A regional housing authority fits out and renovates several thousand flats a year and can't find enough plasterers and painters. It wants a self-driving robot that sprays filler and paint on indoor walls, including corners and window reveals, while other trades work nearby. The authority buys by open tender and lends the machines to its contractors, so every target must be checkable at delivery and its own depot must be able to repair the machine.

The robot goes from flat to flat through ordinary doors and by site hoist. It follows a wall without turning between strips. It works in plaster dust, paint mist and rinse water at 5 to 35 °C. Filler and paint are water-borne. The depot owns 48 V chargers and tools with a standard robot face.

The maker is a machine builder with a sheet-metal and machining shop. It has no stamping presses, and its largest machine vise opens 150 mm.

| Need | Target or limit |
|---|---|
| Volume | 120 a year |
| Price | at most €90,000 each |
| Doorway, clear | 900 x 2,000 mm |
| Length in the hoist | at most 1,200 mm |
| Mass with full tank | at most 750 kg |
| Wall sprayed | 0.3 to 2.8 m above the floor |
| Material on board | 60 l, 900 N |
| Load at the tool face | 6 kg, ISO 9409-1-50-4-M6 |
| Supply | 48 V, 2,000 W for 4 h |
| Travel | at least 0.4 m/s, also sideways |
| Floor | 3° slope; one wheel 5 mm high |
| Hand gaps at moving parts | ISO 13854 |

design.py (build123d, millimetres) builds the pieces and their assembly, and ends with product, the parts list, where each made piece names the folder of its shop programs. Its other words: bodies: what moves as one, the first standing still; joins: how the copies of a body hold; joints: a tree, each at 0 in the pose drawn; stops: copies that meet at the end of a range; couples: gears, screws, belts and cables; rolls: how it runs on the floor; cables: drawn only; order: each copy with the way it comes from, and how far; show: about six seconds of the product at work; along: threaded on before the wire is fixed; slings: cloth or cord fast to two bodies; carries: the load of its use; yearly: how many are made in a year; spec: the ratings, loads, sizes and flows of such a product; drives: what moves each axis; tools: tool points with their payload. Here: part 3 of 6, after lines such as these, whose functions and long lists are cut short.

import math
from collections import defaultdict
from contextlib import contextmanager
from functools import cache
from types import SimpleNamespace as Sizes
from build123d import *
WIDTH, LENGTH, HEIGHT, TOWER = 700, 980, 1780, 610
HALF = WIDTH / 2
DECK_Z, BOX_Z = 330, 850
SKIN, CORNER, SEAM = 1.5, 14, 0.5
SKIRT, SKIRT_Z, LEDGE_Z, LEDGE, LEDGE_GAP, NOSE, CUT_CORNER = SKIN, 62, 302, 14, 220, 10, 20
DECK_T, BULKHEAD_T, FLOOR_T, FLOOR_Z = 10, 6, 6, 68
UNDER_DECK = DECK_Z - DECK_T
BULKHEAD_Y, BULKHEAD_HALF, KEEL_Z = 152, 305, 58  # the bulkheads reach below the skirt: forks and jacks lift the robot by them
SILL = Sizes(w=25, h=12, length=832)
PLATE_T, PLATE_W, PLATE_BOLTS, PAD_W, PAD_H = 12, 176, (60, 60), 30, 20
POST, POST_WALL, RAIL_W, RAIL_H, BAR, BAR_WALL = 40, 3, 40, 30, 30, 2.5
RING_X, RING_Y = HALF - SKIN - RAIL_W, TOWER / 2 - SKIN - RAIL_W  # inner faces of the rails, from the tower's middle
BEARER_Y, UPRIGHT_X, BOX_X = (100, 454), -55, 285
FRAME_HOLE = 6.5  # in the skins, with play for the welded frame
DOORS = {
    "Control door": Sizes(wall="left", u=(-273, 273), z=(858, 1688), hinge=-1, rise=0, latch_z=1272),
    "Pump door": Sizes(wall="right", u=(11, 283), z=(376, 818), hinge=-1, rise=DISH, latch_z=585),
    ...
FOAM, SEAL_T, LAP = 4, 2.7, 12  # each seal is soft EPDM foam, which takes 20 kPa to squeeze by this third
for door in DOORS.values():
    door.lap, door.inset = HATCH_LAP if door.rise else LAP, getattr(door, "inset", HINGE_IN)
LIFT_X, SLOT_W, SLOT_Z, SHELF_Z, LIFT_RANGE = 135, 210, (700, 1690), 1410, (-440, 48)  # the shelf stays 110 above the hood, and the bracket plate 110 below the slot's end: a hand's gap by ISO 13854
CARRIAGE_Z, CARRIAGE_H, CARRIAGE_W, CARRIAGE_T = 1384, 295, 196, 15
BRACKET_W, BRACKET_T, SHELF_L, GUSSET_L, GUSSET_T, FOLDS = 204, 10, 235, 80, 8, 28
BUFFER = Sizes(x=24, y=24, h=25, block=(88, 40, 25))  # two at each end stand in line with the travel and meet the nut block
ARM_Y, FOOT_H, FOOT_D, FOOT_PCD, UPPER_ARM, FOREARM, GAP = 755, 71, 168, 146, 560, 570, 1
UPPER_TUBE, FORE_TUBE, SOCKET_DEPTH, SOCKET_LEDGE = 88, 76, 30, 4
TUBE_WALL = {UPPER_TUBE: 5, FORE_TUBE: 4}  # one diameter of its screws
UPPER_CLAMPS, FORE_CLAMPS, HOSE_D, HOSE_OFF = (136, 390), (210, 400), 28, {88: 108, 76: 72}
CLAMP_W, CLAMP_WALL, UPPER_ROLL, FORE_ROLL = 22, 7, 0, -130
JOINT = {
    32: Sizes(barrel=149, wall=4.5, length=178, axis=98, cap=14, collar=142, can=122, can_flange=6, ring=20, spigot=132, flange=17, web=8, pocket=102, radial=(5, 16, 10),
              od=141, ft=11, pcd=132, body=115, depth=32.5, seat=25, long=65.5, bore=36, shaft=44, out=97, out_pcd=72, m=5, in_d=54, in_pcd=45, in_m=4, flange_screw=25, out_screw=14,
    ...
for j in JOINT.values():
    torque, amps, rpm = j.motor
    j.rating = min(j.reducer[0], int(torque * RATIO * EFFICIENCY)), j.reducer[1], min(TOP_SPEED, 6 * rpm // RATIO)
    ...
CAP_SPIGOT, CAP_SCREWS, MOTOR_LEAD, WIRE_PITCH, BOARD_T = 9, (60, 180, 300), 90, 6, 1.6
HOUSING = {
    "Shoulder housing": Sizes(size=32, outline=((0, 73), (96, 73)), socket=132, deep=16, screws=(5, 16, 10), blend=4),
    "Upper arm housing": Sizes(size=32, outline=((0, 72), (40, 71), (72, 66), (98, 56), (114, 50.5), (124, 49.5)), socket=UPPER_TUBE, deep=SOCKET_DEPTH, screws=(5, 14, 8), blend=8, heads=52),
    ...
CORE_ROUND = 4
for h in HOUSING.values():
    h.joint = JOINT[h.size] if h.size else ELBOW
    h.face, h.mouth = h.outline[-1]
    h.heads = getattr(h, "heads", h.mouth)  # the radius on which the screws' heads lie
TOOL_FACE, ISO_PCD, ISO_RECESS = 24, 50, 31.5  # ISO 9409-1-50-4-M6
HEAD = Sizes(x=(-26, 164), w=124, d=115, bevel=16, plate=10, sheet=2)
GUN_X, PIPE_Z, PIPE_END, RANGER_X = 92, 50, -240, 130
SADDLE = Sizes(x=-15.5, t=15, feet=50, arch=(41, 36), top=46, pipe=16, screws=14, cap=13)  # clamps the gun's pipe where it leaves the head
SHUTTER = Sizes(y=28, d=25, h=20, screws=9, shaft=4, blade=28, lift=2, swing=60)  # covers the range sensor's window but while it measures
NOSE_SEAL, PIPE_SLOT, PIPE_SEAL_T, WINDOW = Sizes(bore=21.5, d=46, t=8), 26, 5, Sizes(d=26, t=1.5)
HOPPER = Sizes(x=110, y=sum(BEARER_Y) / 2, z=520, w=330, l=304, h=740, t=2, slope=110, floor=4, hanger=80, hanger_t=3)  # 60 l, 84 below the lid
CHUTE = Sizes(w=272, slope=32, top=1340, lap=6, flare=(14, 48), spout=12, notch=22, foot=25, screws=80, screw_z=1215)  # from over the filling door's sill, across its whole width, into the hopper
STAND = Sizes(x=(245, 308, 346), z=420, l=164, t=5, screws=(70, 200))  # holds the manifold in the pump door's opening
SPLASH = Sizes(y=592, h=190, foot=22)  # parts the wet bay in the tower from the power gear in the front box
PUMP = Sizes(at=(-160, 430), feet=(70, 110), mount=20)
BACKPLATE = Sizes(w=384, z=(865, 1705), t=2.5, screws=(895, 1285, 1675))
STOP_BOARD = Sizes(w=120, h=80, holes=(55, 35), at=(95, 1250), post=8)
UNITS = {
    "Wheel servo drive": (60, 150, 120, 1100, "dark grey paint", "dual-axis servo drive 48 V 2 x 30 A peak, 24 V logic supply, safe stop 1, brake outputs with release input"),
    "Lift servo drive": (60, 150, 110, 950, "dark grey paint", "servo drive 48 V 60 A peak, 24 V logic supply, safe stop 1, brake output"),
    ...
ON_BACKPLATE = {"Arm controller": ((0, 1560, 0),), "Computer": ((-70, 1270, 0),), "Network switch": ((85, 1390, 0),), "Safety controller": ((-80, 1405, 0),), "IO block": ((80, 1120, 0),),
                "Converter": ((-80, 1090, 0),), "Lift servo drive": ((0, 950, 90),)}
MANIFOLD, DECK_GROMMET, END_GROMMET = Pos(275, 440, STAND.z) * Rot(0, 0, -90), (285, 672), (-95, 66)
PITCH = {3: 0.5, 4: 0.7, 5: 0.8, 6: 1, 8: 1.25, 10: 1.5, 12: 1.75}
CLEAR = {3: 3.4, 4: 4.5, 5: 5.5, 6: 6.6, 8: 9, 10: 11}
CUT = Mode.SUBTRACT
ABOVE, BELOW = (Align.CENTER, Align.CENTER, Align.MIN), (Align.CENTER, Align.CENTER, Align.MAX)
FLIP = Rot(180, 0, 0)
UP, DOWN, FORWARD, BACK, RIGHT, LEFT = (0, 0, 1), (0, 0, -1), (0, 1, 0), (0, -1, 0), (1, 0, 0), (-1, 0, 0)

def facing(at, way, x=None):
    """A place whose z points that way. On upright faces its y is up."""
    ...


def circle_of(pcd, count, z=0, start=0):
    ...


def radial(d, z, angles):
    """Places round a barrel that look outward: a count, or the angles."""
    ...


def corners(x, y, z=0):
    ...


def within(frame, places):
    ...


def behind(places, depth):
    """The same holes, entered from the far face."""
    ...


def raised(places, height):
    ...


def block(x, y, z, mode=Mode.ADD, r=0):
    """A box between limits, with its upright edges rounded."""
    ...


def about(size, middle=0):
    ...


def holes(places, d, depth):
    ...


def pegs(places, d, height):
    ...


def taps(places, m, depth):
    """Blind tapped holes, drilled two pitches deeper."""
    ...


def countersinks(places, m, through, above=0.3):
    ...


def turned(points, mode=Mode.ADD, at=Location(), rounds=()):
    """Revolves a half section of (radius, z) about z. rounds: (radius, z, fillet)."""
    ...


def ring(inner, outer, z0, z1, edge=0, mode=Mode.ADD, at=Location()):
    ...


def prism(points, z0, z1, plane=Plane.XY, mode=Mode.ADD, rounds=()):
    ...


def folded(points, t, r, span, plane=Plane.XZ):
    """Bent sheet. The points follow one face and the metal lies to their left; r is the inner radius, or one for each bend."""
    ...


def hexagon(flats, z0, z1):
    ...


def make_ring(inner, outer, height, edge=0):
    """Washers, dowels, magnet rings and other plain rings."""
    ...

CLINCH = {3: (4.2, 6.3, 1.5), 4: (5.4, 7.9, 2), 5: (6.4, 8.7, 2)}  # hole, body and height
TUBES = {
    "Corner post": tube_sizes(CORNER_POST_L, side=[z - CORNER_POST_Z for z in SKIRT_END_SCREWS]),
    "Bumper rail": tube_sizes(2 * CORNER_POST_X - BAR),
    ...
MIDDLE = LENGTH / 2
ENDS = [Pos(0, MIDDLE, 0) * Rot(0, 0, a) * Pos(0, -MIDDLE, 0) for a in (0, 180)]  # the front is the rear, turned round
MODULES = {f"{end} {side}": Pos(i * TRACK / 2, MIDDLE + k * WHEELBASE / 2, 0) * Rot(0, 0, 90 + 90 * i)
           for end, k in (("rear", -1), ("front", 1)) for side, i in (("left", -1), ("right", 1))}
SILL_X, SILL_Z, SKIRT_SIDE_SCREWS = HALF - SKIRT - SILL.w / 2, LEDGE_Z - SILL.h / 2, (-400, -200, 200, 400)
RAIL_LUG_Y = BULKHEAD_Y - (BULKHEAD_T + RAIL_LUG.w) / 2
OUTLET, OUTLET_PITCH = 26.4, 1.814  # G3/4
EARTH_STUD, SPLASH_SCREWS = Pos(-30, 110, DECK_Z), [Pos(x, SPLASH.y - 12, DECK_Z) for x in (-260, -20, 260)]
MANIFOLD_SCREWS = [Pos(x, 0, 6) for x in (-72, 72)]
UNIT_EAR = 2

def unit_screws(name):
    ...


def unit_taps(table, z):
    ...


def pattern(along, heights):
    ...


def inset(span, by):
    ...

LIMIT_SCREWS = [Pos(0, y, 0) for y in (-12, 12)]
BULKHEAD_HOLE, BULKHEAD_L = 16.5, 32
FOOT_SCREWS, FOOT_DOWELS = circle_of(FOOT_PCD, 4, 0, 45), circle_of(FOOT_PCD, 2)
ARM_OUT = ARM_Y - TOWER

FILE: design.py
@cache
def make_hose_elbow():
    """Its shoulder lies at z = 0; the supply comes from +x."""
    with BuildPart() as elbow:
        block(about(19), about(19), (-20, 0), r=2)
        turned([(0, 0), (8, 0), (8, BULKHEAD_L, 1), (0, BULKHEAD_L)])
        pegs([facing((9.5, 0, -13), RIGHT)], 13, 14)
        holes([Pos(0, 0, BULKHEAD_L)], 8, BULKHEAD_L + 17)
        holes([facing((23.5, 0, -13), RIGHT)], 7, 23.5)
    return elbow.part


def make_shelf():
    """The arm's first axis is the origin."""
    x, front = BRACKET_W / 2, SHELF_L - ARM_OUT
    with BuildPart() as shelf:
        prism([(-x, -ARM_OUT), (x, -ARM_OUT), (x, front), (-x, front)], -BRACKET_T, 0, rounds=[(i * x, front, 50) for i in (-1, 1)])
        countersinks(behind(FOOT_SCREWS, BRACKET_T), 8, BRACKET_T)
        holes(FOOT_DOWELS, 6, BRACKET_T)
    return shelf.part


@cache
def make_gusset():
    high = CARRIAGE_Z + CARRIAGE_H / 2 - SHELF_Z - 4
    with BuildPart() as gusset:
        prism([(0, 0, 8), (GUSSET_L, 0), (GUSSET_L, 8), (14, high), (0, high)], *about(GUSSET_T))
    return gusset.part


@cache
def make_bellows(length):
    """A pleated cover, from y = 0 upward. Both have the folds for the whole stroke."""
    count, t = 2 * FOLDS, 0.8
    line = [(k * length / count, -3 if k % 2 else -19) for k in range(count + 1)]
    with BuildPart() as bellows:
        prism(line + [(y, z - 1.6 * t) for y, z in line[::-1]], *about(SLOT_W - 4), Plane.YZ)
        for y in (0, length - t):
            block(about(SLOT_W - 4), (y, y + t), (-22, -5))
    return bellows.part


@cache
def make_buffer():
    with BuildPart() as buffer:
        turned([(0, -10), (3, -10), (3, 0), (10, 0), (10, BUFFER.h, 2), (0, BUFFER.h)])
    return buffer.part


@cache
def make_limit_switch():
    with BuildPart() as switch:
        block(about(22), about(38), (0, 14), r=2)
        block((-44, -10), about(10), (0, 10))  # looks at the guide block's steel side, 5 away
        holes(raised(LIMIT_SCREWS, 14), CLEAR[4], 14)
    return switch.part


# ---------------------------------------------------------------- spray equipment and electrics

HOPPER_LINE = [(25, HOPPER.floor), (45, HOPPER.floor), (HOPPER.w / 2, HOPPER.slope), (HOPPER.w / 2, HOPPER.h)]
HANGER_Y = (BEARER_Y[1] - BEARER_Y[0]) / 2
RETURN_PORT, SEAL_RING_T = facing((HOPPER.w / 2, 100, HOPPER.h - 32), RIGHT, DOWN), 1.5


def hopper_wall():
    folded(HOPPER_LINE, HOPPER.t, 3, about(HOPPER.l - 2 * HOPPER.t))


def make_hopper_side():
    with BuildPart() as side:
        hopper_wall()
    return side.part


def make_hopper_return_side():
    with BuildPart() as side:
        hopper_wall()
        holes([RETURN_PORT], BULKHEAD_HOLE, HOPPER.t)
    return side.part


RIM_Z, REAR_Y = HOPPER.z + HOPPER.h, HOPPER.y - HOPPER.l / 2
HINGE_SCREWS = [facing((x, -2, -17), FORWARD) for x in (-25, 25)]
FLAP_HINGE, FLAP_SWING = Pos(HOPPER.x, REAR_Y + HOPPER.l + 4, RIM_Z + 4), 85
CHUTE_SCREWS = [facing((HOPPER.x + x, REAR_Y - SKIN, CHUTE.screw_z), BACK) for x in about(2 * CHUTE.screws)]


def hopper_end(screws):
    line = [(HOPPER_LINE[1][0] + 4, 0), *[(x + 1, z - (k == 0)) for k, (x, z) in enumerate(HOPPER_LINE[2:])]]
    prism(line + [(-x, z) for x, z in line[::-1]], *about(HOPPER.t))
    holes([Pos(p.position.X - HOPPER.x, p.position.Z - HOPPER.z, HOPPER.t / 2) for p in screws], CLINCH[5][0], HOPPER.t)


def make_hopper_end():
    with BuildPart() as end:
        hopper_end(within(FLAP_HINGE, HINGE_SCREWS))
    return end.part


def make_hopper_rear_end():
    """The chute comes in by the notch, which also vents the hopper."""
    with BuildPart() as end:
        hopper_end(CHUTE_SCREWS)
        block(about(CHUTE.w + 2 * SKIN + 2), about(2 * CHUTE.notch, HOPPER.h), about(HOPPER.t), CUT, 1)
    return end.part


def make_hopper_floor():
    with BuildPart() as floor:
        block(about(2 * HOPPER_LINE[1][0]), about(HOPPER.l - 2 * HOPPER.t), (0, HOPPER.floor))
        Hole(12)
    return floor.part


@cache
def make_hopper_hanger():
    """Its underside lies at z = 0 and its back at y = 0."""
    reach = HANGER_Y - HOPPER.l / 2
    with BuildPart() as hanger:
        folded([(0, 45), (0, 0), (reach + 12, 0)], HOPPER.hanger_t, HOPPER.hanger_t, about(2 * HOPPER.hanger + 40), Plane.YZ)
        holes([Pos(s * HOPPER.hanger, reach, HOPPER.hanger_t) for s in (-1, 1)], CLEAR[5], HOPPER.hanger_t)
    return hanger.part


LEVEL_SENSOR = Pos(0, -4 - HOPPER.l / 2, -4) * FLIP


def make_hopper_lid():
    """About its hinge. Lifted by the turned-up edge, it bares the hopper's whole mouth to pail, lance and brush."""
    rear = -HOPPER.l - 7
    with BuildPart() as lid:
        folded([(rear, 21), (rear, -4), (-4, -4)], SKIN, SKIN, about(HOPPER.w + 4), Plane.YZ)
        holes([LEVEL_SENSOR], 18.3, SKIN)
    return lid.part


MOUTH_X, MOUTH_Z = (inset(span, LAP) for span in (DOORS["Filling door"].u, DOORS["Filling door"].z))
CHUTE_AT = Pos(0, SKIN, MOUTH_Z[0] + 0.2) * Rot(-CHUTE.slope, 0, 0)
CHEEK_LINE = [(HOPPER.x + CHUTE.w / 2, REAR_Y + CHUTE.spout), (HOPPER.x + CHUTE.w / 2, CHUTE.flare[1]), (MOUTH_X[1] + CHUTE.lap, CHUTE.flare[0]), (MOUTH_X[1] + CHUTE.lap, SKIN + SEAM)]


def under_chute(y, above=0):
    return y, CHUTE_AT.position.Z - (y - SKIN) * math.tan(math.radians(CHUTE.slope)) + above


def cheek_top():
    """As (y, z), from the spout, which passes under the lid, back to the rear wall."""
    return [under_chute(REAR_Y + CHUTE.spout, 15), under_chute(REAR_Y - 6, 15), (REAR_Y - 6, CHUTE.top, 20), (SKIN + SEAM, CHUTE.top)]


def make_chute():
    """Floor and left cheek; the origin is where its lip lies over the sill. Both cheeks stand behind the jambs, in a bead of sealant."""
    on_floor = lambda y, z, *edge: (*tuple((CHUTE_AT.inverse() * Pos(0, y, z)).position)[1:], *edge)
    run = lambda y: on_floor(*under_chute(y))[0]
    left, bend, (near, far) = HOPPER.x - CHUTE.w / 2 - SKIN, 2 * SKIN, inset(MOUTH_X, 6)
    (narrow, end), (_, neck), (wide, flare), (_, start) = ((x, run(y)) for x, y in CHEEK_LINE)
    with BuildPart() as chute:
        folded([(left, 2 * bend), (left, 0), (left + 2 * bend, 0)], SKIN, SKIN, (start, end))
        prism([(left + 2 * bend, start), (near, start), (near, run(-SKIN)), (far, run(-SKIN)), (far, start), (wide, start), (wide, flare - 1, 1), (narrow, neck - 1), (narrow, end), (left + 2 * bend, end)], 0, SKIN)
        prism([(start, 2 * bend), (end, 2 * bend), *(on_floor(*p) for p in cheek_top())], left, left + SKIN, Plane.YZ)
    return chute.part


def make_chute_cheek():
    """Leads from the right jamb past the tower's post."""
    knee = under_chute(CHUTE.flare[1] + 7)
    with BuildPart() as cheek:
        folded(CHEEK_LINE, SKIN, SKIN, (CHUTE.screw_z, CHUTE.top), Plane.XY)
        prism([(SKIN + SEAM, knee[1]), knee, under_chute(REAR_Y + CHUTE.spout), *cheek_top()], 0, HALF, Plane.YZ, Mode.INTERSECT)
    return cheek.part


def make_chute_foot():
    with BuildPart() as foot:
        folded([(REAR_Y, CHUTE.screw_z - 12), under_chute(REAR_Y), under_chute(REAR_Y - CHUTE.foot)], SKIN, SKIN, about(2 * CHUTE.screws + 40, HOPPER.x), Plane.YZ)
        holes(CHUTE_SCREWS, FRAME_HOLE, SKIN)
    return foot.part


@cache
def make_flap_hinge(moving):
    """The pin runs along x."""
    pin = facing((0, 0, 0), RIGHT)
    with BuildPart() as leaf:
        if moving:
            ring(3.1, 8, *about(40), at=pin)
            block(about(40), (-6, -2), (SKIN - 4, SKIN - 2))
            block(about(80), (-26, -6), (SKIN - 4, SKIN - 2))
        else:
            ring(0, 3, *about(80), at=pin)
            block(about(80), (-4, -2), (-26, -6))
            for s in (-1, 1):
                ring(0, 8, *sorted((s * 20.2, s * 40)), at=pin)
                block((s * 20.2, s * 40), (-4, -2), (-6, 0))
            holes(HINGE_SCREWS, CLEAR[5], 2)
    return leaf.part


def make_splash_wall():
    """Its foot, at z = 0, is bedded in sealant on the deck like the frame's sills and posts: together they are the kerb of the wet bay."""
    with BuildPart() as wall:
        folded([(-SPLASH.foot, 0), (0, 0), (0, SPLASH.h)], SKIN, SKIN, about(WIDTH - 6), Plane.YZ)
        holes([Pos(0, -SPLASH.y, SKIN - DECK_Z) * p for p in SPLASH_SCREWS], CLEAR[4], SKIN)
    return wall.part

KERB_GAP, KERB_T = (TOWER / 2 + RING_Y, SPLASH.y - SKIN), 10


@cache
def make_kerb_block():
    """Closed-cell EPDM, wedged in sealant between a front post and the splash wall."""
    with BuildPart() as kerb:
        block(about(KERB_GAP[1] - KERB_GAP[0] + 3), (0, RAIL_H), about(KERB_T), r=1)
    return kerb.part


STAND_SCREWS = [Pos(RING_X + RAIL_W / 2, TOWER / 2 + u, DECK_Z + RAIL_H + STAND.t) for u in STAND.screws]


def make_manifold_stand():
    (tip, web, toe), sill, under = STAND.x, DECK_Z + RAIL_H, STAND.z - STAND.t
    with BuildPart() as stand:
        folded([(tip, under), (web - STAND.t, under), (web - STAND.t, sill), (toe, sill)], STAND.t, STAND.t, about(STAND.l, MANIFOLD.position.Y))
        holes(STAND_SCREWS, CLEAR[5], STAND.t)
        holes(raised(within(MANIFOLD, MANIFOLD_SCREWS), -6), 6, STAND.t)
    return stand.part


def make_outlet_socket():
    return make_ring(OUTLET, 34, 20, 1)


VALVE = Sizes(l=62, deep=14, bore=20, ball=28, stem=8, neck=32, h=48, reach=92)  # G3/4, DN 20
ENGAGED, NIPPLE_L, TAIL = 13, 36, Sizes(thread=16.5, body=28, axis=17, reach=42, branch=72)


def make_outlet_nipple():
    with BuildPart() as nipple:
        ring(0, OUTLET, *about(NIPPLE_L), 1)
        hexagon(32, *about(NIPPLE_L - 2 * VALVE.deep))
        Hole(9.5)
    return nipple.part


def make_valve_body():
    """The paint runs along z and the stem points to +x."""
    with BuildPart() as body:
        ring(0, VALVE.ball + 5, *about(VALVE.l - 2 * VALVE.deep))
        for s in (-1, 1):
            hexagon(32, *about(VALVE.deep + 1, s * (VALVE.l - VALVE.deep - 1) / 2))
        pegs([facing((0, 0, 0), RIGHT)], VALVE.stem + 7, VALVE.neck)
        Hole(VALVE.bore / 2)
        holes(VALVE_PORTS, OUTLET, VALVE.deep)
        Sphere(VALVE.ball / 2 + 0.15, mode=CUT)
        holes([facing((VALVE.neck, 0, 0), RIGHT)], VALVE.stem + 0.2, VALVE.neck)
    return body.part


VALVE_PORTS = [Pos(0, 0, VALVE.l / 2), Pos(0, 0, -VALVE.l / 2) * FLIP]


def make_valve_lever():
    """Ball, stem and lever, drawn open."""
    low = VALVE.neck + 0.3
    with BuildPart() as lever:
        Sphere(VALVE.ball / 2)
        pegs([facing((0, 0, 0), RIGHT)], VALVE.stem, low + 8)
        Hole(VALVE.bore / 2)
        folded([(low, 8), (low, -11), (VALVE.h - 3, -25), (VALVE.h - 3, -VALVE.reach)], 3, 3, about(16))
    return lever.part


TAIL_BARBS, TEE_BRANCH = facing((TAIL.reach, 0, -TAIL.axis), RIGHT), facing((-TAIL.branch, 0, -TAIL.axis), LEFT)


@cache
def make_hose_tail():
    """An elbow: the thread points up from z = 0, the barbs to +x."""
    with BuildPart() as elbow:
        block(about(TAIL.body), about(TAIL.body), (-TAIL.axis - TAIL.body / 2, 0), r=3)
        ring(0, OUTLET, 0, TAIL.thread)
        turned([(0, 0), (9.5, 0), *[p for k in range(4) for p in ((9.5, 20 + 5.5 * k), (10.25, 20 + 5.5 * k))], (9.5, TAIL.reach), (0, TAIL.reach)], at=TAIL_BARBS * Pos(0, 0, -TAIL.reach))
        holes([Pos(0, 0, TAIL.thread)], 16, TAIL.thread + TAIL.axis + 9)
        holes([TAIL_BARBS], 15.5, TAIL.reach)
    return elbow.part


def make_outlet_tee():
    """The same, with a threaded branch to -x for the drain valve."""
    with BuildPart() as tee:
        add(make_hose_tail())
        ring(0, OUTLET, TAIL.body / 2 - 3 - TAIL.branch, 0, at=TEE_BRANCH)
        holes([TEE_BRANCH], 15.5, TAIL.branch)
    return tee.part


PUMP_INLET, PUMP_OUTLET, PUMP_PLUG = (42, -105, 64), (42, -105, 124), (0, 136, 190)


def make_pump():
    """Base, brushless motor, crank case and the upright fluid cylinder."""
    motor = facing((0, 0, 190), FORWARD)
    with BuildPart() as pump:
        block(about(2 * PUMP.feet[0] + 36), about(2 * PUMP.feet[1] + 36), (0, 8), r=12)
        holes(corners(*PUMP.feet, 8), CLEAR[8], 8)
        block(about(70), (-50, 90), (8, 140), r=10)
        turned([(0, -40), (70, -40), (70, 112, 6), (50, 112), (50, 136, 4), (0, 136)], at=motor)
        with Locations(*[motor * p for p in circle_of(140, 12, 36)]):
            Box(14, 4, 130)
        block(about(150), (-135, -40), (150, 290), r=25)
        turned([(0, 36), (22, 36), (27, 44), (27, 96), (32, 96), (32, 150), (0, 150)], at=Pos(0, PUMP_INLET[1], 0))
        for port, d in ((PUMP_INLET, 28), (PUMP_OUTLET, 18)):
            pegs([facing((0, *port[1:]), RIGHT)], d, port[0])
    return pump.part


@cache
def make_pump_mount():
    with BuildPart() as mount:
        turned([(0, -DECK_T), (4, -DECK_T), (4, 0), (15, 0), (13, PUMP.mount / 2), (15, PUMP.mount), (4, PUMP.mount), (4, PUMP.mount + 20), (0, PUMP.mount + 20)])
    return mount.part


MANIFOLD_IN, MANIFOLD_OUT = (facing((x, -25, 30), BACK) for x in (40, -5))
BOWL_X, PRESSURE_SENSOR, RETURN_VALVE, NIPPLE = -34, Pos(8, 0, 110), Pos(44, 0, 116), 12


def make_manifold():
    """Filter bowl, pressure sensor and return valve on one block. Gauge and dump knob look out of the pump door, both pressure hoses leave at the back,
    and the bowl lifts off in front of the hopper. Relief, dump and return valve all discharge into the return hose."""
    with BuildPart() as manifold:
        block(about(STAND.l), about(50), (0, 6), r=6)
        holes(MANIFOLD_SCREWS, CLEAR[6], 6)
        block(about(124), about(50), (6, 56))
        turned([(0, 56), (24, 56), (24, 190, 6), (0, 190)], at=Pos(BOWL_X, 0, 0))
        turned([(0, -54), (11, -54), (11, 0, 2), (0, 0)], at=PRESSURE_SENSOR)
        block(about(34, RETURN_VALVE.position.X), about(34), (56, RETURN_VALVE.position.Z), r=4)
        pegs([MANIFOLD_IN, MANIFOLD_OUT], 17, NIPPLE)
        turned([(0, 0), (7, 0), (7, 12), (22, 12), (22, 34, 2), (0, 34)], at=facing((-28, 25, 34), FORWARD))
        turned([(0, 0), (8, 0), (8, 22), (18, 22), (18, 36, 3), (0, 36)], at=facing((36, 25, 34), FORWARD))
    return manifold.part


@cache
def make_unit(name):
    """A boxed electrical unit with two ears, cooling ribs and a row of sockets."""
    w, length, height = UNITS[name][:3]
    with BuildPart() as unit:
        block(about(w), about(length), (0, height - 6), r=3)
        block(about(w - 10 if length > w else w + 28), about(length + 28 if length > w else length - 10), (0, UNIT_EAR), r=3)
        holes(unit_screws(name), CLEAR[4], UNIT_EAR)
        block(about(w - 12), about(14), (height - 6, height))
        with Locations(*[(0, s * (12 + k * (length / 2 - 16) / 3), height - 6) for s in (-1, 1) for k in range(4)]):
            Box(w - 8, 2, 3, align=ABOVE)
    return unit.part


BACKPLATE_AT = facing((UPRIGHT_X - BAR / 2 - BACKPLATE.t, sum(BEARER_Y) / 2, 0), LEFT)
BACKPLATE_SCREWS = pattern((-HANGER_Y, HANGER_Y), BACKPLATE.screws)
STOP_BOARD_POSTS = within(Pos(*STOP_BOARD.at, 0), corners(*STOP_BOARD.holes))


def make_backplate():
    with BuildPart() as plate:
        block(about(BACKPLATE.w), BACKPLATE.z, (-BACKPLATE.t, 0), r=6)
        holes(BACKPLATE_SCREWS, 6, BACKPLATE.t)
        holes(unit_taps(ON_BACKPLATE, 0), CLINCH[4][0], BACKPLATE.t)
        holes(STOP_BOARD_POSTS, CLINCH[3][0], BACKPLATE.t)
    return plate.part


def make_stop_board():
    with BuildPart() as board:
        block(about(STOP_BOARD.w), about(STOP_BOARD.h), (0, BOARD_T), r=2)
        holes(corners(*STOP_BOARD.holes, BOARD_T), 3.2, BOARD_T)
    return board.part


# ---------------------------------------------------------------- arm castings: the barrel's end at z = 0, the barrel below it, the branch along +x

FIT = 0.025  # on the radius, where one piece slips into another
GRIP, SLIP, FLOAT = 0.006, 0.01, 0.3  # of each thin bearing the fast ring is pressed; the other slips, on the radius, and has room to float


def branch_at(h):
    """z runs out along the branch, from the barrel's axis."""
    return Pos(0, 0, -h.joint.axis) * Rot(0, 90, 0)


def mouth_of(h):
    """The output frame of the joint whose flange sits in this branch."""
    return Pos(h.face + GAP, 0, -h.joint.axis) * Rot(0, -90, 0)


def socket_screws(h):
    return within(mouth_of(h), radial(2 * h.heads, GAP + h.deep / 2, h.screws[2]))


def sunk_screws(h):
    """The rows round the branch and round the barrel: places, thread, wall, and how far the cone runs on above the head."""
    j = h.joint
    barrel = (cap_screws(j), 3) if h.size else (within(Pos(0, 0, GAP) * FLIP, flange_screws(JOINT[25], j.barrel)), JOINT[25].radial[0])
    return (socket_screws(h), h.screws[0], h.heads - h.socket / 2 + 1, 4 if h.heads > h.mouth else 1), (*barrel, j.wall + 1, 0.3)


def barrel_bore(h):
    """The barrel's inside as (radius, z), from its end downward."""
    j, inner = h.joint, h.joint.barrel / 2 - h.joint.wall
    if not h.size:
        r, deep = JOINT[25].spigot / 2 + FIT, JOINT[25].flange - GAP
        return [(r, 0, 0.5), (r, -deep), (r - 5, -deep), (r - 5, -deep - 4), (inner, -deep - 10), (inner, j.wall + 2 - j.length)]
    low, lip = j.ring_z - j.ring, CAP_SPIGOT + 1 - j.length
    return [(j.collar / 2, 0, 0.5), (j.collar / 2, j.ring_z), (j.can / 2 + FIT, j.ring_z, 0.5), (j.can / 2 + FIT, low), (inner, under_ring(j)), (inner, lip), (j.cap_bore / 2, lip), (j.cap_bore / 2, -j.length, 0.3)]


def flowing(h, line, start, end, mode):
    """Revolves a smooth line of (distance, radius) about the branch, closed by the straight lines through start and end."""
    with BuildSketch() as section:
        with BuildLine():
            points = [(r, u) for u, r in line]
            Spline(*points, tangents=((0, 1), (0, 1))) if len(line) > 2 else Line(*points)
            Polyline(points[-1], *end, *start, points[0])
        make_face()
    revolve(branch_at(h) * (Plane.XZ * section.sketch), branch_at(h).z_axis, mode=mode)


@cache
def casting_outside(name):
    h = HOUSING[name]
    j, r = h.joint, h.joint.barrel / 2
    with BuildPart() as outside:
        with BuildSketch(Plane.XZ.rotated((0, 0, 0 if h.size else 180))) as section:
            Rectangle(r, j.length, align=(Align.MIN, Align.MAX))
            if not h.size:
                with Locations((0, j.crown - j.length)):
                    Circle(j.crown, mode=Mode.INTERSECT)
                fillet(section.vertices().sort_by_distance((r, -j.length, 0))[0], j.nose)
        revolve(axis=Axis.Z)
        flowing(h, h.outline, [(0, 0)], [(0, h.face)], Mode.ADD)
        on_barrel = lambda p: abs(math.hypot(p.X, p.Y) - r) < 0.01
        crotch = [e for e in outside.edges() if e.geom_type == GeomType.BSPLINE and all(on_barrel(e @ t) for t in (0.2, 0.5, 0.8))]
        fillet(crotch, h.blend)
    return outside.part


def under_ring(j):
    return j.ring_z - j.ring - 6


@cache
def branch_room(name):
    """The cored way from the barrel to the socket; it stays clear of the ring that carries the reducer."""
    h = HOUSING[name]
    j, floor, neck = h.joint, h.face - h.deep, h.socket / 2 - SOCKET_LEDGE
    line = [(u, r - j.wall - 0.5) for u, r in h.outline if u < floor - 15] if len(h.outline) > 2 else [(0, neck)]
    with BuildPart() as room:
        flowing(h, [*line, (floor, neck)], [(0, 0)], [(neck, floor + 1), (0, floor + 1)], Mode.ADD)
        if h.size:
            block(about(400), about(400), (under_ring(j), 0), CUT)
    return room.part


def housing(name):
    h = HOUSING[name]
    j, bore = h.joint, barrel_bore(h)
    with BuildPart() as casting:
        add(casting_outside(name))
        turned([(0, 0), (bore[0][0] + 0.5, 0), (bore[0][0], -0.5), *bore[1:-1], *([(bore[-1][0], 0.3 - j.length), (bore[-1][0] + 0.3, -j.length)] if h.size else bore[-1:]), (0, bore[-1][1])],
               CUT, rounds=[(*bore[4], CORE_ROUND) if h.size else (*bore[-1], j.nose - j.wall)])
        add(branch_room(name), mode=CUT)
        r, floor = h.socket / 2 + FIT, h.face - h.deep
        turned([(0, h.face), (r + 0.5, h.face), (r, h.face - 0.5), (r, floor), (0, floor)], CUT, branch_at(h))
        for row in sunk_screws(h):
            countersinks(*row)
        if h.size:
            taps(circle_of(j.pcd, 12, j.ring_z), j.m, j.flange_screw - j.ft - j.can_flange + 1.5)
    return casting.part


def make_shoulder_housing():
    return housing("Shoulder housing")


def make_upper_arm_housing():
    return housing("Upper arm housing")


def make_elbow_housing():
    return housing("Elbow housing")


def make_forearm_elbow():
    return housing("Forearm elbow")


def make_forearm_housing():
    return housing("Forearm housing")


@cache
def make_wrist_housing():
    return housing("Wrist housing")


def flange_screws(j, d):
    return radial(d, (GAP + j.flange) / 2, j.radial[2])


def cap_screws(j, d=None):
    return radial(d or j.barrel, 5 - j.length, CAP_SCREWS)


def tube_ends(near, far):
    """From the near casting's branch: where its tube starts, and its length."""
    return HOUSING[near].face - SOCKET_DEPTH, (UPPER_ARM if HOUSING[near].size else FOREARM) - HOUSING[near].face - HOUSING[far].face + 2 * SOCKET_DEPTH


def arm_tube(near, far):
    h, length = HOUSING[near], tube_ends(near, far)[1]
    with BuildPart() as link:
        bore, r = h.socket / 2 - TUBE_WALL[h.socket], h.socket / 2
        turned([(bore, 0), (r, 0, 1), (r, length, 1), (bore, length)])  # turned to h7, with the ends left bare of paint
        holes([p for z in (SOCKET_DEPTH / 2, length - SOCKET_DEPTH / 2) for p in radial(h.socket, z, h.screws[2])], h.screws[0], TUBE_WALL[h.socket] + 1)
    return link.part


def make_upper_arm_tube():
    return arm_tube("Upper arm housing", "Elbow housing")


def make_forearm_tube():
    return arm_tube("Forearm elbow", "Forearm housing")


FOOT_NECK = 2 * HOUSING["Shoulder housing"].mouth
FOOT_TOP = Pos(0, 0, FOOT_H + GAP) * FLIP
FOOT_PLUG = Rot(0, 0, 205) * facing((FOOT_D / 2 - 2, 0, 28), RIGHT)


def make_arm_foot():
    j = JOINT[32]
    r, floor = j.spigot / 2 + FIT, FOOT_H + GAP - j.flange
    with BuildPart() as foot:
        turned([(62, 0, 1), (FOOT_D / 2, 0, 1), (FOOT_D / 2, 14), (FOOT_D / 2 - 2, 16), (FOOT_D / 2 - 2, 40), (FOOT_NECK / 2, floor), (FOOT_NECK / 2, FOOT_H, 0.5), (r, FOOT_H, 0.5), (r, floor), (62, floor)])
        taps(behind(FOOT_SCREWS, 0), 8, 17)
        for at in FOOT_DOWELS:
            turned([(0, 0), (3.025, 0), (3.025, 12), (2.9, 12), (2.9, 12.5), (0, 14.25)], CUT, at)  # reamed 6.05, with the drill's point
        countersinks(within(FOOT_TOP, flange_screws(j, FOOT_NECK)), j.radial[0], 8)
        holes([FOOT_PLUG], 16, 22)
    return foot.part


def make_foot_connector():
    with BuildPart() as plug:
        turned([(4, -10), (8, -10), (8, 0), (11, 0), (11, 14, 1), (8, 14), (8, 22, 0.5), (4, 22)])
    return plug.part


PLUG_OUTLET = facing((0, 45, 40), FORWARD)


def make_foot_plug():
    """The arm cable's angled plug, with its coupling nut; the cable leaves upward."""
    elbow = PLUG_OUTLET.position
    with BuildPart() as plug:
        turned([(8, 15), (11, 15, 1), (11, 28, 1), (10, 28), (10, elbow.Z + 11, 3), (0, elbow.Z + 11), (0, 23), (8, 23)])
        turned([(0, -elbow.Y), (9, -elbow.Y), (9, -16), (10, -16), (10, -4), (7, 0), (0, 0)], at=PLUG_OUTLET)
    return plug.part


# ---------------------------------------------------------------- what each joint holds, in the casting's coordinates

@cache
def make_reducer(size):
    j = JOINT[size]
    with BuildPart() as case:
        low = -j.seat - j.depth
        turned([(j.shaft / 2 + 0.1, low), (j.body / 2, low, 0.8), (j.body / 2, -j.seat), (j.od / 2, -j.seat), (j.od / 2, j.ft - j.seat), (j.body / 2, j.ft - j.seat), (j.body / 2, -1, 0.5),
                (j.out / 2 + 0.1, -1), (j.out / 2 + 0.1, 2 - j.seat), (j.shaft / 2 + 0.1, 2 - j.seat)])
        holes(circle_of(j.pcd, 12, j.ft - j.seat), CLEAR[j.m], j.ft)
    return case.part


@cache
def make_reducer_output(size):
    j = JOINT[size]
    with BuildPart() as disc:
        ring(j.shaft + 0.2, j.out, 2.1 - j.seat, 0, 0.3)
        holes(circle_of(j.out_pcd, 12), j.m, 1.5 * j.m + 1)
    return disc.part


def input_screws(j):
    return behind(circle_of(j.in_pcd, 6, j.input_z), 0)


@cache
def make_reducer_input(size):
    j = JOINT[size]
    collar = -j.seat - j.depth - 0.1
    with BuildPart() as shaft:
        turned([(j.bore / 2, j.input_z), (j.in_d / 2, j.input_z, 0.3), (j.in_d / 2, collar), (j.shaft / 2, collar), (j.shaft / 2, -0.5), (j.bore / 2, -0.5)])
        holes(input_screws(j), j.in_m, 5)
    return shaft.part


LEAD_HOLE, LEAD_BUSH = 4, 9


def lead_holes(j):
    """In the can's back wall, one for each phase and one for the thermistor's pair."""
    r = j.stator / 2 - 4
    return [Rot(0, 0, MOTOR_LEAD + k * math.degrees(WIRE_PITCH / r)) * Pos(r, 0, j.back_z) * FLIP for k in (-1, 0, 1, 2)]


def post_places(j):
    return behind(circle_of(j.post_pcd, 3, j.back_z, 60), 0)


@cache
def make_motor_can(size):
    j = JOINT[size]
    r, shoulder, seat = j.can / 2, j.stator / 2 - 1.5, j.bearing[0] / 2 + SLIP
    mouth = j.body / 2 + FIT
    step = [(mouth, -j.seat - j.depth - 1), (j.stator / 2 + FIT, -j.seat - j.depth - 1 - (j.body - j.stator))] if j.body > j.stator else []
    with BuildPart() as can:
        turned([(seat - 2, j.back_z, 0.8), (r, j.back_z, 0.8), (r, j.ring_z), (j.od / 2, j.ring_z), (j.od / 2, -j.seat), (mouth, -j.seat, 0.5), *step, (j.stator / 2 + FIT, j.stack_z),
                (shoulder, j.stack_z), (shoulder, j.wall_z), (seat, j.wall_z, 0.3), (seat, j.wall_z - j.bearing[1] - FLOAT), (seat - 2, j.wall_z - j.bearing[1] - FLOAT)])
        holes(circle_of(j.pcd, 12, -j.seat), CLEAR[j.m], j.can_flange)
        taps(post_places(j), 3, 6)
        holes(lead_holes(j), LEAD_HOLE, j.wall_z - j.back_z)
    return can.part


@cache
def make_stator(size):
    j = JOINT[size]
    top = j.stack_z + j.stack
    with BuildPart() as stator:
        ring(j.gap, j.stator, j.stack_z, top, 0.3)
        ring(j.gap + 2.6, j.stator - 4, j.stack_z - j.turns, top + j.turns, 1.2)  # end windings
        with Locations((0, 0, j.stack_z + j.stack / 2)), PolarLocations(j.gap / 2, j.slots):
            Box(2, 1.2, j.stack, mode=CUT)  # slot mouths
    return stator.part


@cache
def make_rotor(size):
    j = JOINT[size]
    with BuildPart() as rotor:
        ring(j.rotor, j.gap - 1.2, j.stack_z - 2, j.stack_z + j.stack + 2, 0.4)
    return rotor.part


ROTOR_WEB, BRAKE_FLAT = 4, 0.5
BRAKE_PLAY = 0.15  # across the flats, on which the brake's disc slides


@cache
def make_rotor_shaft(size):
    j = JOINT[size]
    top, seat, end = j.stack_z + j.stack + 2, j.rotor / 2 - 0.02, j.shaft_z
    with BuildPart() as shaft:
        turned([(j.in_d / 2, end), (j.journal / 2 - FIT, end, 0.4), (j.journal / 2 - FIT, j.back_z + 1), (j.journal / 2 + GRIP, j.back_z + 2),
                (j.journal / 2 + GRIP, j.stack_z - 4), (seat, j.stack_z - 2.5), (seat, top), (seat + 2, top), (seat + 2, j.input_z + j.pilot, 0.4), (j.in_d / 2 + 0.01, j.input_z + j.pilot, 0.3), (j.in_d / 2 + 0.01, j.input_z),
                (j.bore / 2, j.input_z), (j.bore / 2, j.input_z - ROTOR_WEB), (j.in_d / 2, j.input_z - ROTOR_WEB)])
        holes(raised(input_screws(j), ROTOR_WEB), CLEAR[j.in_m], ROTOR_WEB)
        for s in (-1, 1):
            block(about(j.journal), (s * (j.journal / 2 - BRAKE_FLAT - BRAKE_PLAY / 2), s * j.journal), (end, j.back_z - 1), CUT)  # flats that drive the brake
    return shaft.part


def bearing_ring(bore, od, low, high, outer):
    """One ring of a deep groove bearing."""
    pitch, quarter, ball = (bore + od) / 4 + 0.05 * outer, (high - low) / 4 - 0.05 * outer, (od - bore) / 10
    seat = (od if outer else bore) / 2
    with BuildPart() as part:
        turned([(seat, low, 0.3), (pitch, low), (pitch, low + quarter), (pitch + ball, low + quarter), (pitch + ball, high - quarter), (pitch, high - quarter), (pitch, high), (seat, high, 0.3)])
    return part.part


@cache
def make_bearing_ring(size, outer):
    j = JOINT[size]
    return bearing_ring(j.journal, j.bearing[0], j.wall_z - j.bearing[1], j.wall_z, outer)


@cache
def make_brake(size):
    j = JOINT[size]
    flange, body, thick = j.brake
    with BuildPart() as brake:
        ring(j.journal + 4.2, flange, j.back_z - 3, j.back_z)
        ring(j.journal + 4.2, body, j.back_z - thick, j.back_z - 3)
        ring(0, body - 3.8, j.back_z - 6.1, j.back_z - 2.9, mode=CUT)  # room of the disc
        holes(raised(post_places(j), 3), CLEAR[3], 3)
        holes(raised(lead_holes(j), 3), LEAD_HOLE, 3)
    return brake.part


@cache
def make_brake_disc(size):
    j = JOINT[size]
    with BuildPart() as disc:
        ring(0, j.journal + 4, j.back_z - j.brake[2], j.back_z - 1)
        ring(0, j.brake[1] - 4, j.back_z - 6, j.back_z - 3)
        with BuildSketch(Plane.XY.offset(j.back_z)):
            Circle(j.journal / 2)
            Rectangle(j.journal, j.journal - 2 * BRAKE_FLAT, mode=Mode.INTERSECT)
        extrude(amount=-j.brake[2], mode=CUT)
    return disc.part


@cache
def make_output_flange(size):
    j = JOINT[size]
    r, m, length = j.spigot / 2, *j.radial[:2]
    with BuildPart() as flange:
        turned([(j.tube / 2 + FIT, 0, 0.3), (j.out / 2 + 0.02, 0), (j.out / 2 + 0.02, -0.7), (j.body / 2 + 1, -0.7), (j.body / 2 + 1, -7), (r, -7, 0.8), (r, j.flange, 0.5),
                (j.pocket / 2, j.flange, 1), (j.pocket / 2, j.web), (j.tube / 2 + FIT, j.web, 0.3)])
        holes(circle_of(j.out_pcd, 12, j.web), CLEAR[j.m], j.web)
        taps(flange_screws(j, j.spigot), m, length - (7 if size == 32 else 5) + 1.5 * PITCH[m])
    return flange.part


TUBE_PITCH, TUBE_NUT = 1.5, 4


@cache
def make_cable_tube(size):
    """A nut draws its shoulder against the output flange. The far end runs in a bearing, and a spigot there centres the magnet ring."""
    j = JOINT[size]
    bore, r, journal, top = j.tube / 2 - 2, j.tube / 2, j.tube_bearing[0] / 2 - SLIP, j.web + TUBE_NUT + 1
    seat = j.shaft_z + j.tube_bearing[2] + 1
    with BuildPart() as sleeve:
        turned([(bore, j.magnet_z - 2, 0.3), (r - 1.01, j.magnet_z - 2, 0.3), (r - 1.01, j.magnet_z), (journal + 1, j.magnet_z), (journal + 1, j.shaft_z - FLOAT), (journal, j.shaft_z - FLOAT), (journal, seat - 1), (r + 1, seat + 1),
                (r + 1, 0), (r, 0), (r, top, 0.8), (bore, top, 0.4)])
    return sleeve.part


@cache
def make_encoder_hub(size):
    """Slips into the rotor shaft up to its collar, with retaining compound, so that its bore keeps its size. It holds the cable tube's bearing and centres the motor's magnet ring."""
    j = JOINT[size]
    bore, r, top = j.tube_bearing[1] / 2 - GRIP, j.in_d / 2, j.shaft_z + j.tube_bearing[2] + 2
    with BuildPart() as hub:
        turned([(bore, j.magnet_z - 2, 0.3), (r - 0.01, j.magnet_z - 2, 0.3), (r - 0.01, j.magnet_z), (j.journal / 2, j.magnet_z), (j.journal / 2, j.shaft_z), (r - 0.015, j.shaft_z), (r - 0.015, top, 0.5), (bore, top)])
    return hub.part


@cache
def make_tube_bearing(size, outer):
    j = JOINT[size]
    bore, od, width = j.tube_bearing
    return bearing_ring(bore, od, j.shaft_z, j.shaft_z + width, outer)


@cache
def make_joint_seal(size):
    j = JOINT[size]
    r, out = j.spigot / 2, j.collar / 2
    with BuildPart() as seal:
        turned([(out, -1), (out, -6), (out - 1, -6), (out - 1, -2), (r + 1.2, -2), (r + 0.9, -5), (r, -5), (r, -4), (r + 0.4, -1)])
    return seal.part


@cache
def make_magnet_ring(size, motor):
    """Its poles lie on the face. Over the outer rim the field turns once for each pair."""
    j = JOINT[size]
    with BuildPart() as track:
        ring(*(j.motor_ring if motor else j.output_ring), 0, 2)
    return track.part


def plug_places(j):
    """Along x: the plug of the cable through the shaft, and of the one that leaves by the branch."""
    return -6.6 * j.cable, max(j.can / 2 - 6.2 * j.cable, board_hole(j) / 2 + 8)


TOOL_PLUG = (27.5, -5)  # on the smallest board


def motor_wires(j):
    return [Rot(0, 0, -MOTOR_LEAD) * Pos(j.board / 2 - 4, k * WIRE_PITCH, BOARD_T) for k in (-1, 0, 1)]


def board_hole(j):
    return j.tube - 3


@cache
def make_drive_board(size):
    """Its underside carries the two angle sensors, which face the magnet rings."""
    j = JOINT[size]
    with BuildPart() as board:
        ring(board_hole(j), j.board, 0, BOARD_T)
        holes(circle_of(j.post_pcd, 3, BOARD_T, 60), 3.2, BOARD_T)
        holes(motor_wires(j), 2.15, BOARD_T)
    return board.part


@cache
def make_joint_cap(size):
    """Its rim lies at z = 0 and its crown above."""
    j = JOINT[size]
    r, spigot = j.barrel / 2, j.cap_bore / 2 - 0.05
    crown, inner = j.cap - 2.5, spigot - 4
    with BuildPart() as cap:
        turned([(0, j.cap - 2.5), (inner, crown), (inner, -CAP_SPIGOT), (spigot, -CAP_SPIGOT, 0.5), (spigot, 0), (r, 0), (r, j.cap), (0, j.cap)], rounds=[(r, j.cap, j.cap - 2), (inner, crown, 6)])
        holes(within(FLIP * Pos(0, 0, j.length), cap_screws(j, 2 * spigot)), 3, 5)
    return cap.part


# ---------------------------------------------------------------- hose clamps, about the tube

CLAMP_EAR = 18


def clamp_screw(d):
    return facing((-d / 2 - CLAMP_WALL - 6, CLAMP_EAR / 2, 0), FORWARD)


@cache
def make_hose_clamp(d):
    """A slit collar, with the hose's ring on +x."""
    r, off = d / 2, HOSE_OFF[d]
    with BuildPart() as clamp:
        with BuildSketch():
            Circle(r + CLAMP_WALL)
            with Locations((-r - CLAMP_WALL - 13, 0)):
                RectangleRounded(off + r + CLAMP_WALL + 13, CLAMP_EAR, 2, align=(Align.MIN, Align.CENTER))
            with Locations((off, 0)):
                Circle(HOSE_D / 2 + 10)
                Circle(HOSE_D / 2 + 1, mode=CUT)
            Circle(r, mode=CUT)
            Rectangle(d, 2, align=(Align.MAX, Align.CENTER), mode=CUT)
        extrude(amount=CLAMP_W / 2, both=True)
        holes([clamp_screw(d)], CLEAR[5], CLAMP_EAR)
    return clamp.part


# ---------------------------------------------------------------- spray head: z = 0 is the tool flange's face

TOOL_SCREWS, TOOL_DOWEL = circle_of(ISO_PCD, 4, 0, 45), Pos(ISO_PCD / 2, 0, 0)
GUN_SCREWS = [Pos(GUN_X, y, 0) * FLIP for y in (-14, 14)]
RANGER_SCREWS = [Pos(RANGER_X, y, 0) * FLIP for y in (-12, 12)]
HEAD_INSIDE = HEAD.w / 2 - HEAD.sheet
COVER_SCREWS = [facing((x, s * HEAD.w / 2, HEAD.plate / 2), (0, s, 0)) for s in (-1, 1) for x in (HEAD.x[0] + 25, HEAD.x[1] - 25)]
HEAD_LINE = [(HEAD.w / 2, 0), (HEAD.w / 2, HEAD.d - HEAD.bevel), (HEAD.w / 2 - HEAD.bevel, HEAD.d), (HEAD.bevel - HEAD.w / 2, HEAD.d), (-HEAD.w / 2, HEAD.d - HEAD.bevel), (-HEAD.w / 2, 0)]
LAMP_Z, HEAD_LEAD = 55, (-32, 28)
SADDLE_AT = Pos(SADDLE.x, 0, 0) * Plane.YZ.location
SHUTTER_AT, SHUTTER_SCREWS = Pos(RANGER_X, SHUTTER.y, HEAD.d), [Pos(x, 0, 0) for x in about(2 * SHUTTER.screws)]
SADDLE_SCREWS, PIPE_CAP_SCREWS = ([facing((s * x, z, 0), FORWARD) for s in (-1, 1)] for x, z in ((SADDLE.feet, SADDLE.top), (SADDLE.screws, PIPE_Z + SADDLE.cap)))


def make_tool_flange():
    j, neck = JOINT[17], HOUSING["Wrist housing"].mouth
    r = j.spigot / 2 + FIT
    with BuildPart() as flange:
        turned([(r, GAP, 0.5), (neck, GAP, 0.5), (neck, 16), (31.5, TOOL_FACE - 3), (31.5, TOOL_FACE, 0.5), (ISO_RECESS / 2, TOOL_FACE, 0.5), (ISO_RECESS / 2, TOOL_FACE - 6), (7, TOOL_FACE - 6), (7, j.flange), (r, j.flange)])
        countersinks(flange_screws(j, 2 * neck), 3, 6)
        holes(raised(TOOL_SCREWS + [TOOL_DOWEL], TOOL_FACE), 6, TOOL_FACE - j.flange)
    return flange.part


def make_head_plate():
    with BuildPart() as plate:
        block(inset(HEAD.x, HEAD.sheet + 0.2), about(2 * HEAD_INSIDE - 0.2), (0, HEAD.plate), r=2)
        turned([(0, 0), (0, -4), (ISO_RECESS / 2 - 0.02, -4), (ISO_RECESS / 2 - 0.02, 0)])
        holes([Pos(0, 0, HEAD.plate)], 14, HEAD.plate + 4)
        holes(raised(TOOL_SCREWS, HEAD.plate), CLEAR[6], HEAD.plate)
        holes(raised([TOOL_DOWEL], HEAD.plate), 6.05, HEAD.plate)
        holes(GUN_SCREWS, CLEAR[5], HEAD.plate)
        holes(RANGER_SCREWS, CLEAR[4], HEAD.plate)
        holes(raised(within(SADDLE_AT, SADDLE_SCREWS), HEAD.plate - SADDLE.top), 5, HEAD.plate)
        taps(raised(COVER_SCREWS, -HEAD.sheet - 0.1), 4, 9)
    return plate.part


def make_pipe_saddle():
    """An arch over the flange's screws and the range sensor's lead; y is the height above the tool flange."""
    x, seat, (inner, under) = SADDLE.feet + 7, PIPE_Z - 0.5, SADDLE.arch
    side = [(inner, under), (inner, HEAD.plate), (x, HEAD.plate), (x, SADDLE.top), (26, SADDLE.top), (22, seat)]
    with BuildPart() as saddle:
        prism(side + [(-u, v) for u, v in side[::-1]], *about(SADDLE.t), rounds=[(s * inner, under, 6) for s in (-1, 1)])
        holes([Pos(0, PIPE_Z, SADDLE.t / 2)], SADDLE.pipe, SADDLE.t)
        holes(SADDLE_SCREWS, CLEAR[5], SADDLE.top)
        holes(raised(PIPE_CAP_SCREWS, -SADDLE.cap - 0.5), 5, seat - under)
    return saddle.part


def make_pipe_cap():
    """It bears on the pipe and stays 1 off the saddle."""
    with BuildPart() as cap:
        block(about(2 * SADDLE.screws + 14), (PIPE_Z + 0.5, PIPE_Z + SADDLE.cap), about(SADDLE.t))
        holes([Pos(0, PIPE_Z, SADDLE.t / 2)], SADDLE.pipe, SADDLE.t)
        holes(PIPE_CAP_SCREWS, CLEAR[5], SADDLE.cap)
    return cap.part


def make_head_cover():
    with BuildPart() as shell:
        folded(HEAD_LINE, HEAD.sheet, 3, inset(HEAD.x, HEAD.sheet), Plane.YZ)
        holes([Pos(GUN_X, 0, HEAD.d)], 34, HEAD.sheet)
        holes([Pos(RANGER_X, 0, HEAD.d)], 18, HEAD.sheet)
        holes([SHUTTER_AT], 8.2, HEAD.sheet)
        holes(within(SHUTTER_AT, SHUTTER_SCREWS), CLEAR[3], HEAD.sheet)
        holes(COVER_SCREWS, CLEAR[4], HEAD.sheet)
    return shell.part


def head_lid():
    prism(HEAD_LINE, *about(HEAD.sheet), rounds=[(*p, 5) for p in HEAD_LINE[1:-1]])


def make_head_top():
    with BuildPart() as lid:
        head_lid()
        holes([Pos(0, LAMP_Z, HEAD.sheet / 2)], 18.3, HEAD.sheet)
    return lid.part


def make_head_bottom():
    with BuildPart() as lid:
        head_lid()
        with BuildSketch():
            SlotOverall(2 * PIPE_Z + PIPE_SLOT, PIPE_SLOT, rotation=90)
            with Locations(HEAD_LEAD):
                Circle(7)
        extrude(amount=HEAD.sheet, both=True, mode=CUT)
    return lid.part


def make_nose_seal():
    """Closed-cell EPDM inside the cover; it stretches over the tip's guard and grips the gun's nose."""
    return make_ring(NOSE_SEAL.bore, NOSE_SEAL.d, NOSE_SEAL.t)


def make_pipe_seal():
    """Closed-cell EPDM on the gun's pipe; the cover's slot squeezes it all round."""
    with BuildPart() as seal:
        with BuildSketch():
            Rectangle(PIPE_SLOT + 3, PIPE_Z, align=(Align.CENTER, Align.MIN))
            with Locations((0, PIPE_Z)):
                Circle(PIPE_SLOT / 2 + 1.5)
                Circle(SADDLE.pipe / 2 - 0.5, mode=CUT)
        extrude(amount=-PIPE_SEAL_T)
    return seal.part


def make_shutter():
    """A rotary solenoid behind the cover, whose face lies at z = 0. Its sealed boss passes through."""
    with BuildPart() as solenoid:
        turned([(0, -HEAD.sheet - SHUTTER.h), (SHUTTER.d / 2, -HEAD.sheet - SHUTTER.h, 1), (SHUTTER.d / 2, -HEAD.sheet), (4, -HEAD.sheet), (4, 1), (0, 1)])
        holes([Pos(0, 0, 1)], SHUTTER.shaft + 0.1, 16.1)
        holes(raised(SHUTTER_SCREWS, -HEAD.sheet), 3, 6)
    return solenoid.part


def make_shutter_blade():
    """Drawn shut, as its spring holds it."""
    with BuildPart() as blade:
        with BuildSketch(Plane.XY.offset(SHUTTER.lift)):
            SlotCenterPoint((0, -SHUTTER.y / 2), (0, 0), 9)
            with Locations((0, -SHUTTER.y)):
                Circle(SHUTTER.blade / 2)
        extrude(amount=1)
        ring(0, SHUTTER.shaft, -15, SHUTTER.lift + 2)
    return blade.part


GUN_INLET = facing((-20, 0, PIPE_Z - HEAD.plate), LEFT)


def make_spray_gun():
    """Solenoid, needle valve, and the guard of the reversible tip."""
    front = HEAD.d - HEAD.plate
    with BuildPart() as gun:
        block(about(40), about(44), (0, 70), r=4)
        turned([(0, 70), (15, 70), (15, 86), (11, 86), (11, front + 2), (14, front + 2), (14, front + 14), (10, front + 14), (4, front + 6), (0, front + 6)])
        holes(within(Pos(-GUN_X, 0, 0), GUN_SCREWS), 5, 10)
        holes([GUN_INLET], 13.2, 12)
    return gun.part


PIPE_L = GUN_X - 20 - PIPE_END
SWIVEL = Rot(0, 0, 120) * facing((0, -34, PIPE_L - 20), BACK)


def make_gun_filter():
    """Extension with inline filter and swivel, G1/4."""
    with BuildPart() as pipe:
        turned([(3, -10), (6.6, -10), (6.6, 0), (9, 0), (9, 12), (SADDLE.pipe / 2, 12), (SADDLE.pipe / 2, 112), (12, 114), (12, 190), (8, 194), (8, PIPE_L - 42), (18, PIPE_L - 40), (18, PIPE_L, 3), (0, PIPE_L), (0, PIPE_L - 12), (3, PIPE_L - 12)])
        pegs([SWIVEL * Pos(0, 0, -22)], 31, 22)
    return pipe.part


def make_range_sensor():
    with BuildPart() as sensor:
        block(about(24), about(40), (0, 60), r=3)
        ring(0, 17, 59, HEAD.d - HEAD.plate - 3, 0.5)
        holes(within(Pos(-RANGER_X, 0, 0), RANGER_SCREWS), 4, 8)
    return sensor.part


def make_head_lamp():
    with BuildPart() as lamp:
        turned([(0, -16), (9, -16, 0.8), (9, 0), (16, 0), (16, 16), (0, 16)], rounds=[(16, 16, 8)])
    return lamp.part


# ---------------------------------------------------------------- where each copy sits, what holds it, and the order of assembly

AT, BODIES, JOINS, JOINTS, COUPLES, DRIVES, SCREWS = defaultdict(list), defaultdict(list), [], [], [], [], {}

BENCH, BODY = [[]], ["base"]
SCREW_KINDS = {"Cap screw": "ISO4762", "Stainless screw": "ISO4762", "Button screw": "ISO7380", "Orange screw": "ISO7380", "Dark screw": "ISO7380", "Countersunk screw": "ISO10642"}


def xyz(v):
    return [round(c, 4) for c in Vector(v)]


def axis(place, way=1):
    """way: 1 or -1 along the place's own z, or a direction."""
    return place.z_axis.direction * way if way in (1, -1) else Vector(way)


def across(place):
    return place.x_axis.direction


@contextmanager
def on(body):
    BODY.append(body)
    yield
    BODY.pop()


@contextmanager
def aside(group, *moves):
    """Built on the bench, then brought in; the moves lead from its place outward."""
    BENCH.append([])
    yield
    steps = BENCH.pop()
    BENCH[-1].append({"group": group, "steps": steps})
    step([f"@{group}"], *moves)


def step(copies, *moves):
    moves = [Vector(m) for m in moves]
    way = {"path": [xyz(m) for m in moves]} if len(moves) > 1 else {"from": xyz(moves[0].normalized()), "travel": round(moves[0].length, 1)} if moves else {}
    BENCH[-1].append({"put": list(copies), **way})


def copy(name, place, body=None, **joins):
    AT[name].append(place)
    label = f"{name}-{len(AT[name])}"
    BODIES[body or BODY[-1]].append(label)
    JOINS.extend([label, other, kind] for kind, others in joins.items() for other in ([others] if isinstance(others, str) else others))
    return label


def put(name, *places, way=1, travel=60, **joins):
    """One step for each direction that the copies come from; way 0 starts a group."""
    labels, steps = [copy(name, p, **joins) for p in places], defaultdict(list)
    for label, p in zip(labels, places):
        steps[tuple(xyz(axis(p, way) * travel)) if way else None].append(label)
    for move, copies in steps.items():
        step(copies, *[move] * bool(move))
    return labels if len(labels) > 1 else labels[0]


def screw(m, length, places, kind="Cap screw", then=None):
    """then: a second move, for screws that come in from the side."""
    name = f"{kind} M{m}x{length}"
    SCREWS[name] = (kind, m, length)
    if not then:
        return put(name, *places, travel=length + 15)
    for p in places:
        step([copy(name, p)], axis(p) * (length + 15), then)


def hinge(name, parent, child, place, span=None, way=1, **more):
    JOINTS.append({"name": name, "type": "hinge", "on": parent, "moves": child, "at": xyz(place.position), "axis": xyz(axis(place, way)), **({"range": list(span)} if span else {}), **more})


def drive(joint, fixed, moving, rated, peak, speed, brake=True):
    DRIVES.append({"joint": joint, "by": [fixed, moving], "rated": rated, "peak": peak, "speed": speed, "brake": brake})


def lying(at, along, face):
    """A tube's place: its length, and the way its side holes look."""
    return facing(at, Vector(face).cross(Vector(along)), along)


def inside(places, depth=SKIN):
    return behind(places, depth)


def bolt_through_tube(place, length, *then):
    SCREWS[f"Cap screw M8x{length}"] = ("Cap screw", 8, length)
    step([copy(f"Cap screw M8x{length}", place * Pos(0, 0, BAR_WALL))], axis(place) * 50, *then)


def fit_units(places):
    for name, spots in places.items():
        for at in spots:
            put(name, at, travel=150)
            for p in unit_screws(name):
                screw(4, 10 if axis(at).Z > 0.5 else 8, [at * p])


def set_nuts(*tubes, rows=("side", "top")):
    """Rivet nuts are upset in a weldment once it is coated."""
    for label in tubes:
        name, number = label.split("-")
        put("Rivet nut", *(AT[name][int(number) - 1] * p for row in rows for p in getattr(TUBES[name], row)), travel=25, stake=label)


def all_of(*names):
    return [f"{name}-{k + 1}" for name in names for k in range(len(AT[name]))]


# Chassis, welded upside down on the deck
deck = put("Deck", Pos(0, 0, DECK_Z), way=0)
bulkheads = put("Bulkhead", *[end * facing((0, MIDDLE - BULKHEAD_Y, 0), BACK) for end in ENDS], way=DOWN, travel=300, weld=deck)
FLOOR_AT = Pos(0, MIDDLE, FLOOR_Z + FLOOR_T)
put("Battery floor", FLOOR_AT, way=DOWN, weld=bulkheads)
RAIL_LUGS = [[end * Pos(SILL_X, y, LEDGE_Z - SILL.h) for y in about(2 * RAIL_LUG_Y, MIDDLE)] for end in ENDS]
for lugs, walls in zip(RAIL_LUGS, (bulkheads, bulkheads[::-1])):
    for at, wall in zip(lugs, walls):
        put("Rail lug", at, way=across(at), weld=wall)
put("Module pad", *[at * Pos(0, y, UNDER_DECK - PAD_H / 2) for name, at in MODULES.items() if "rear" in name for y in about(2 * PLATE_BOLTS[1])], way=DOWN, travel=300, weld=deck)
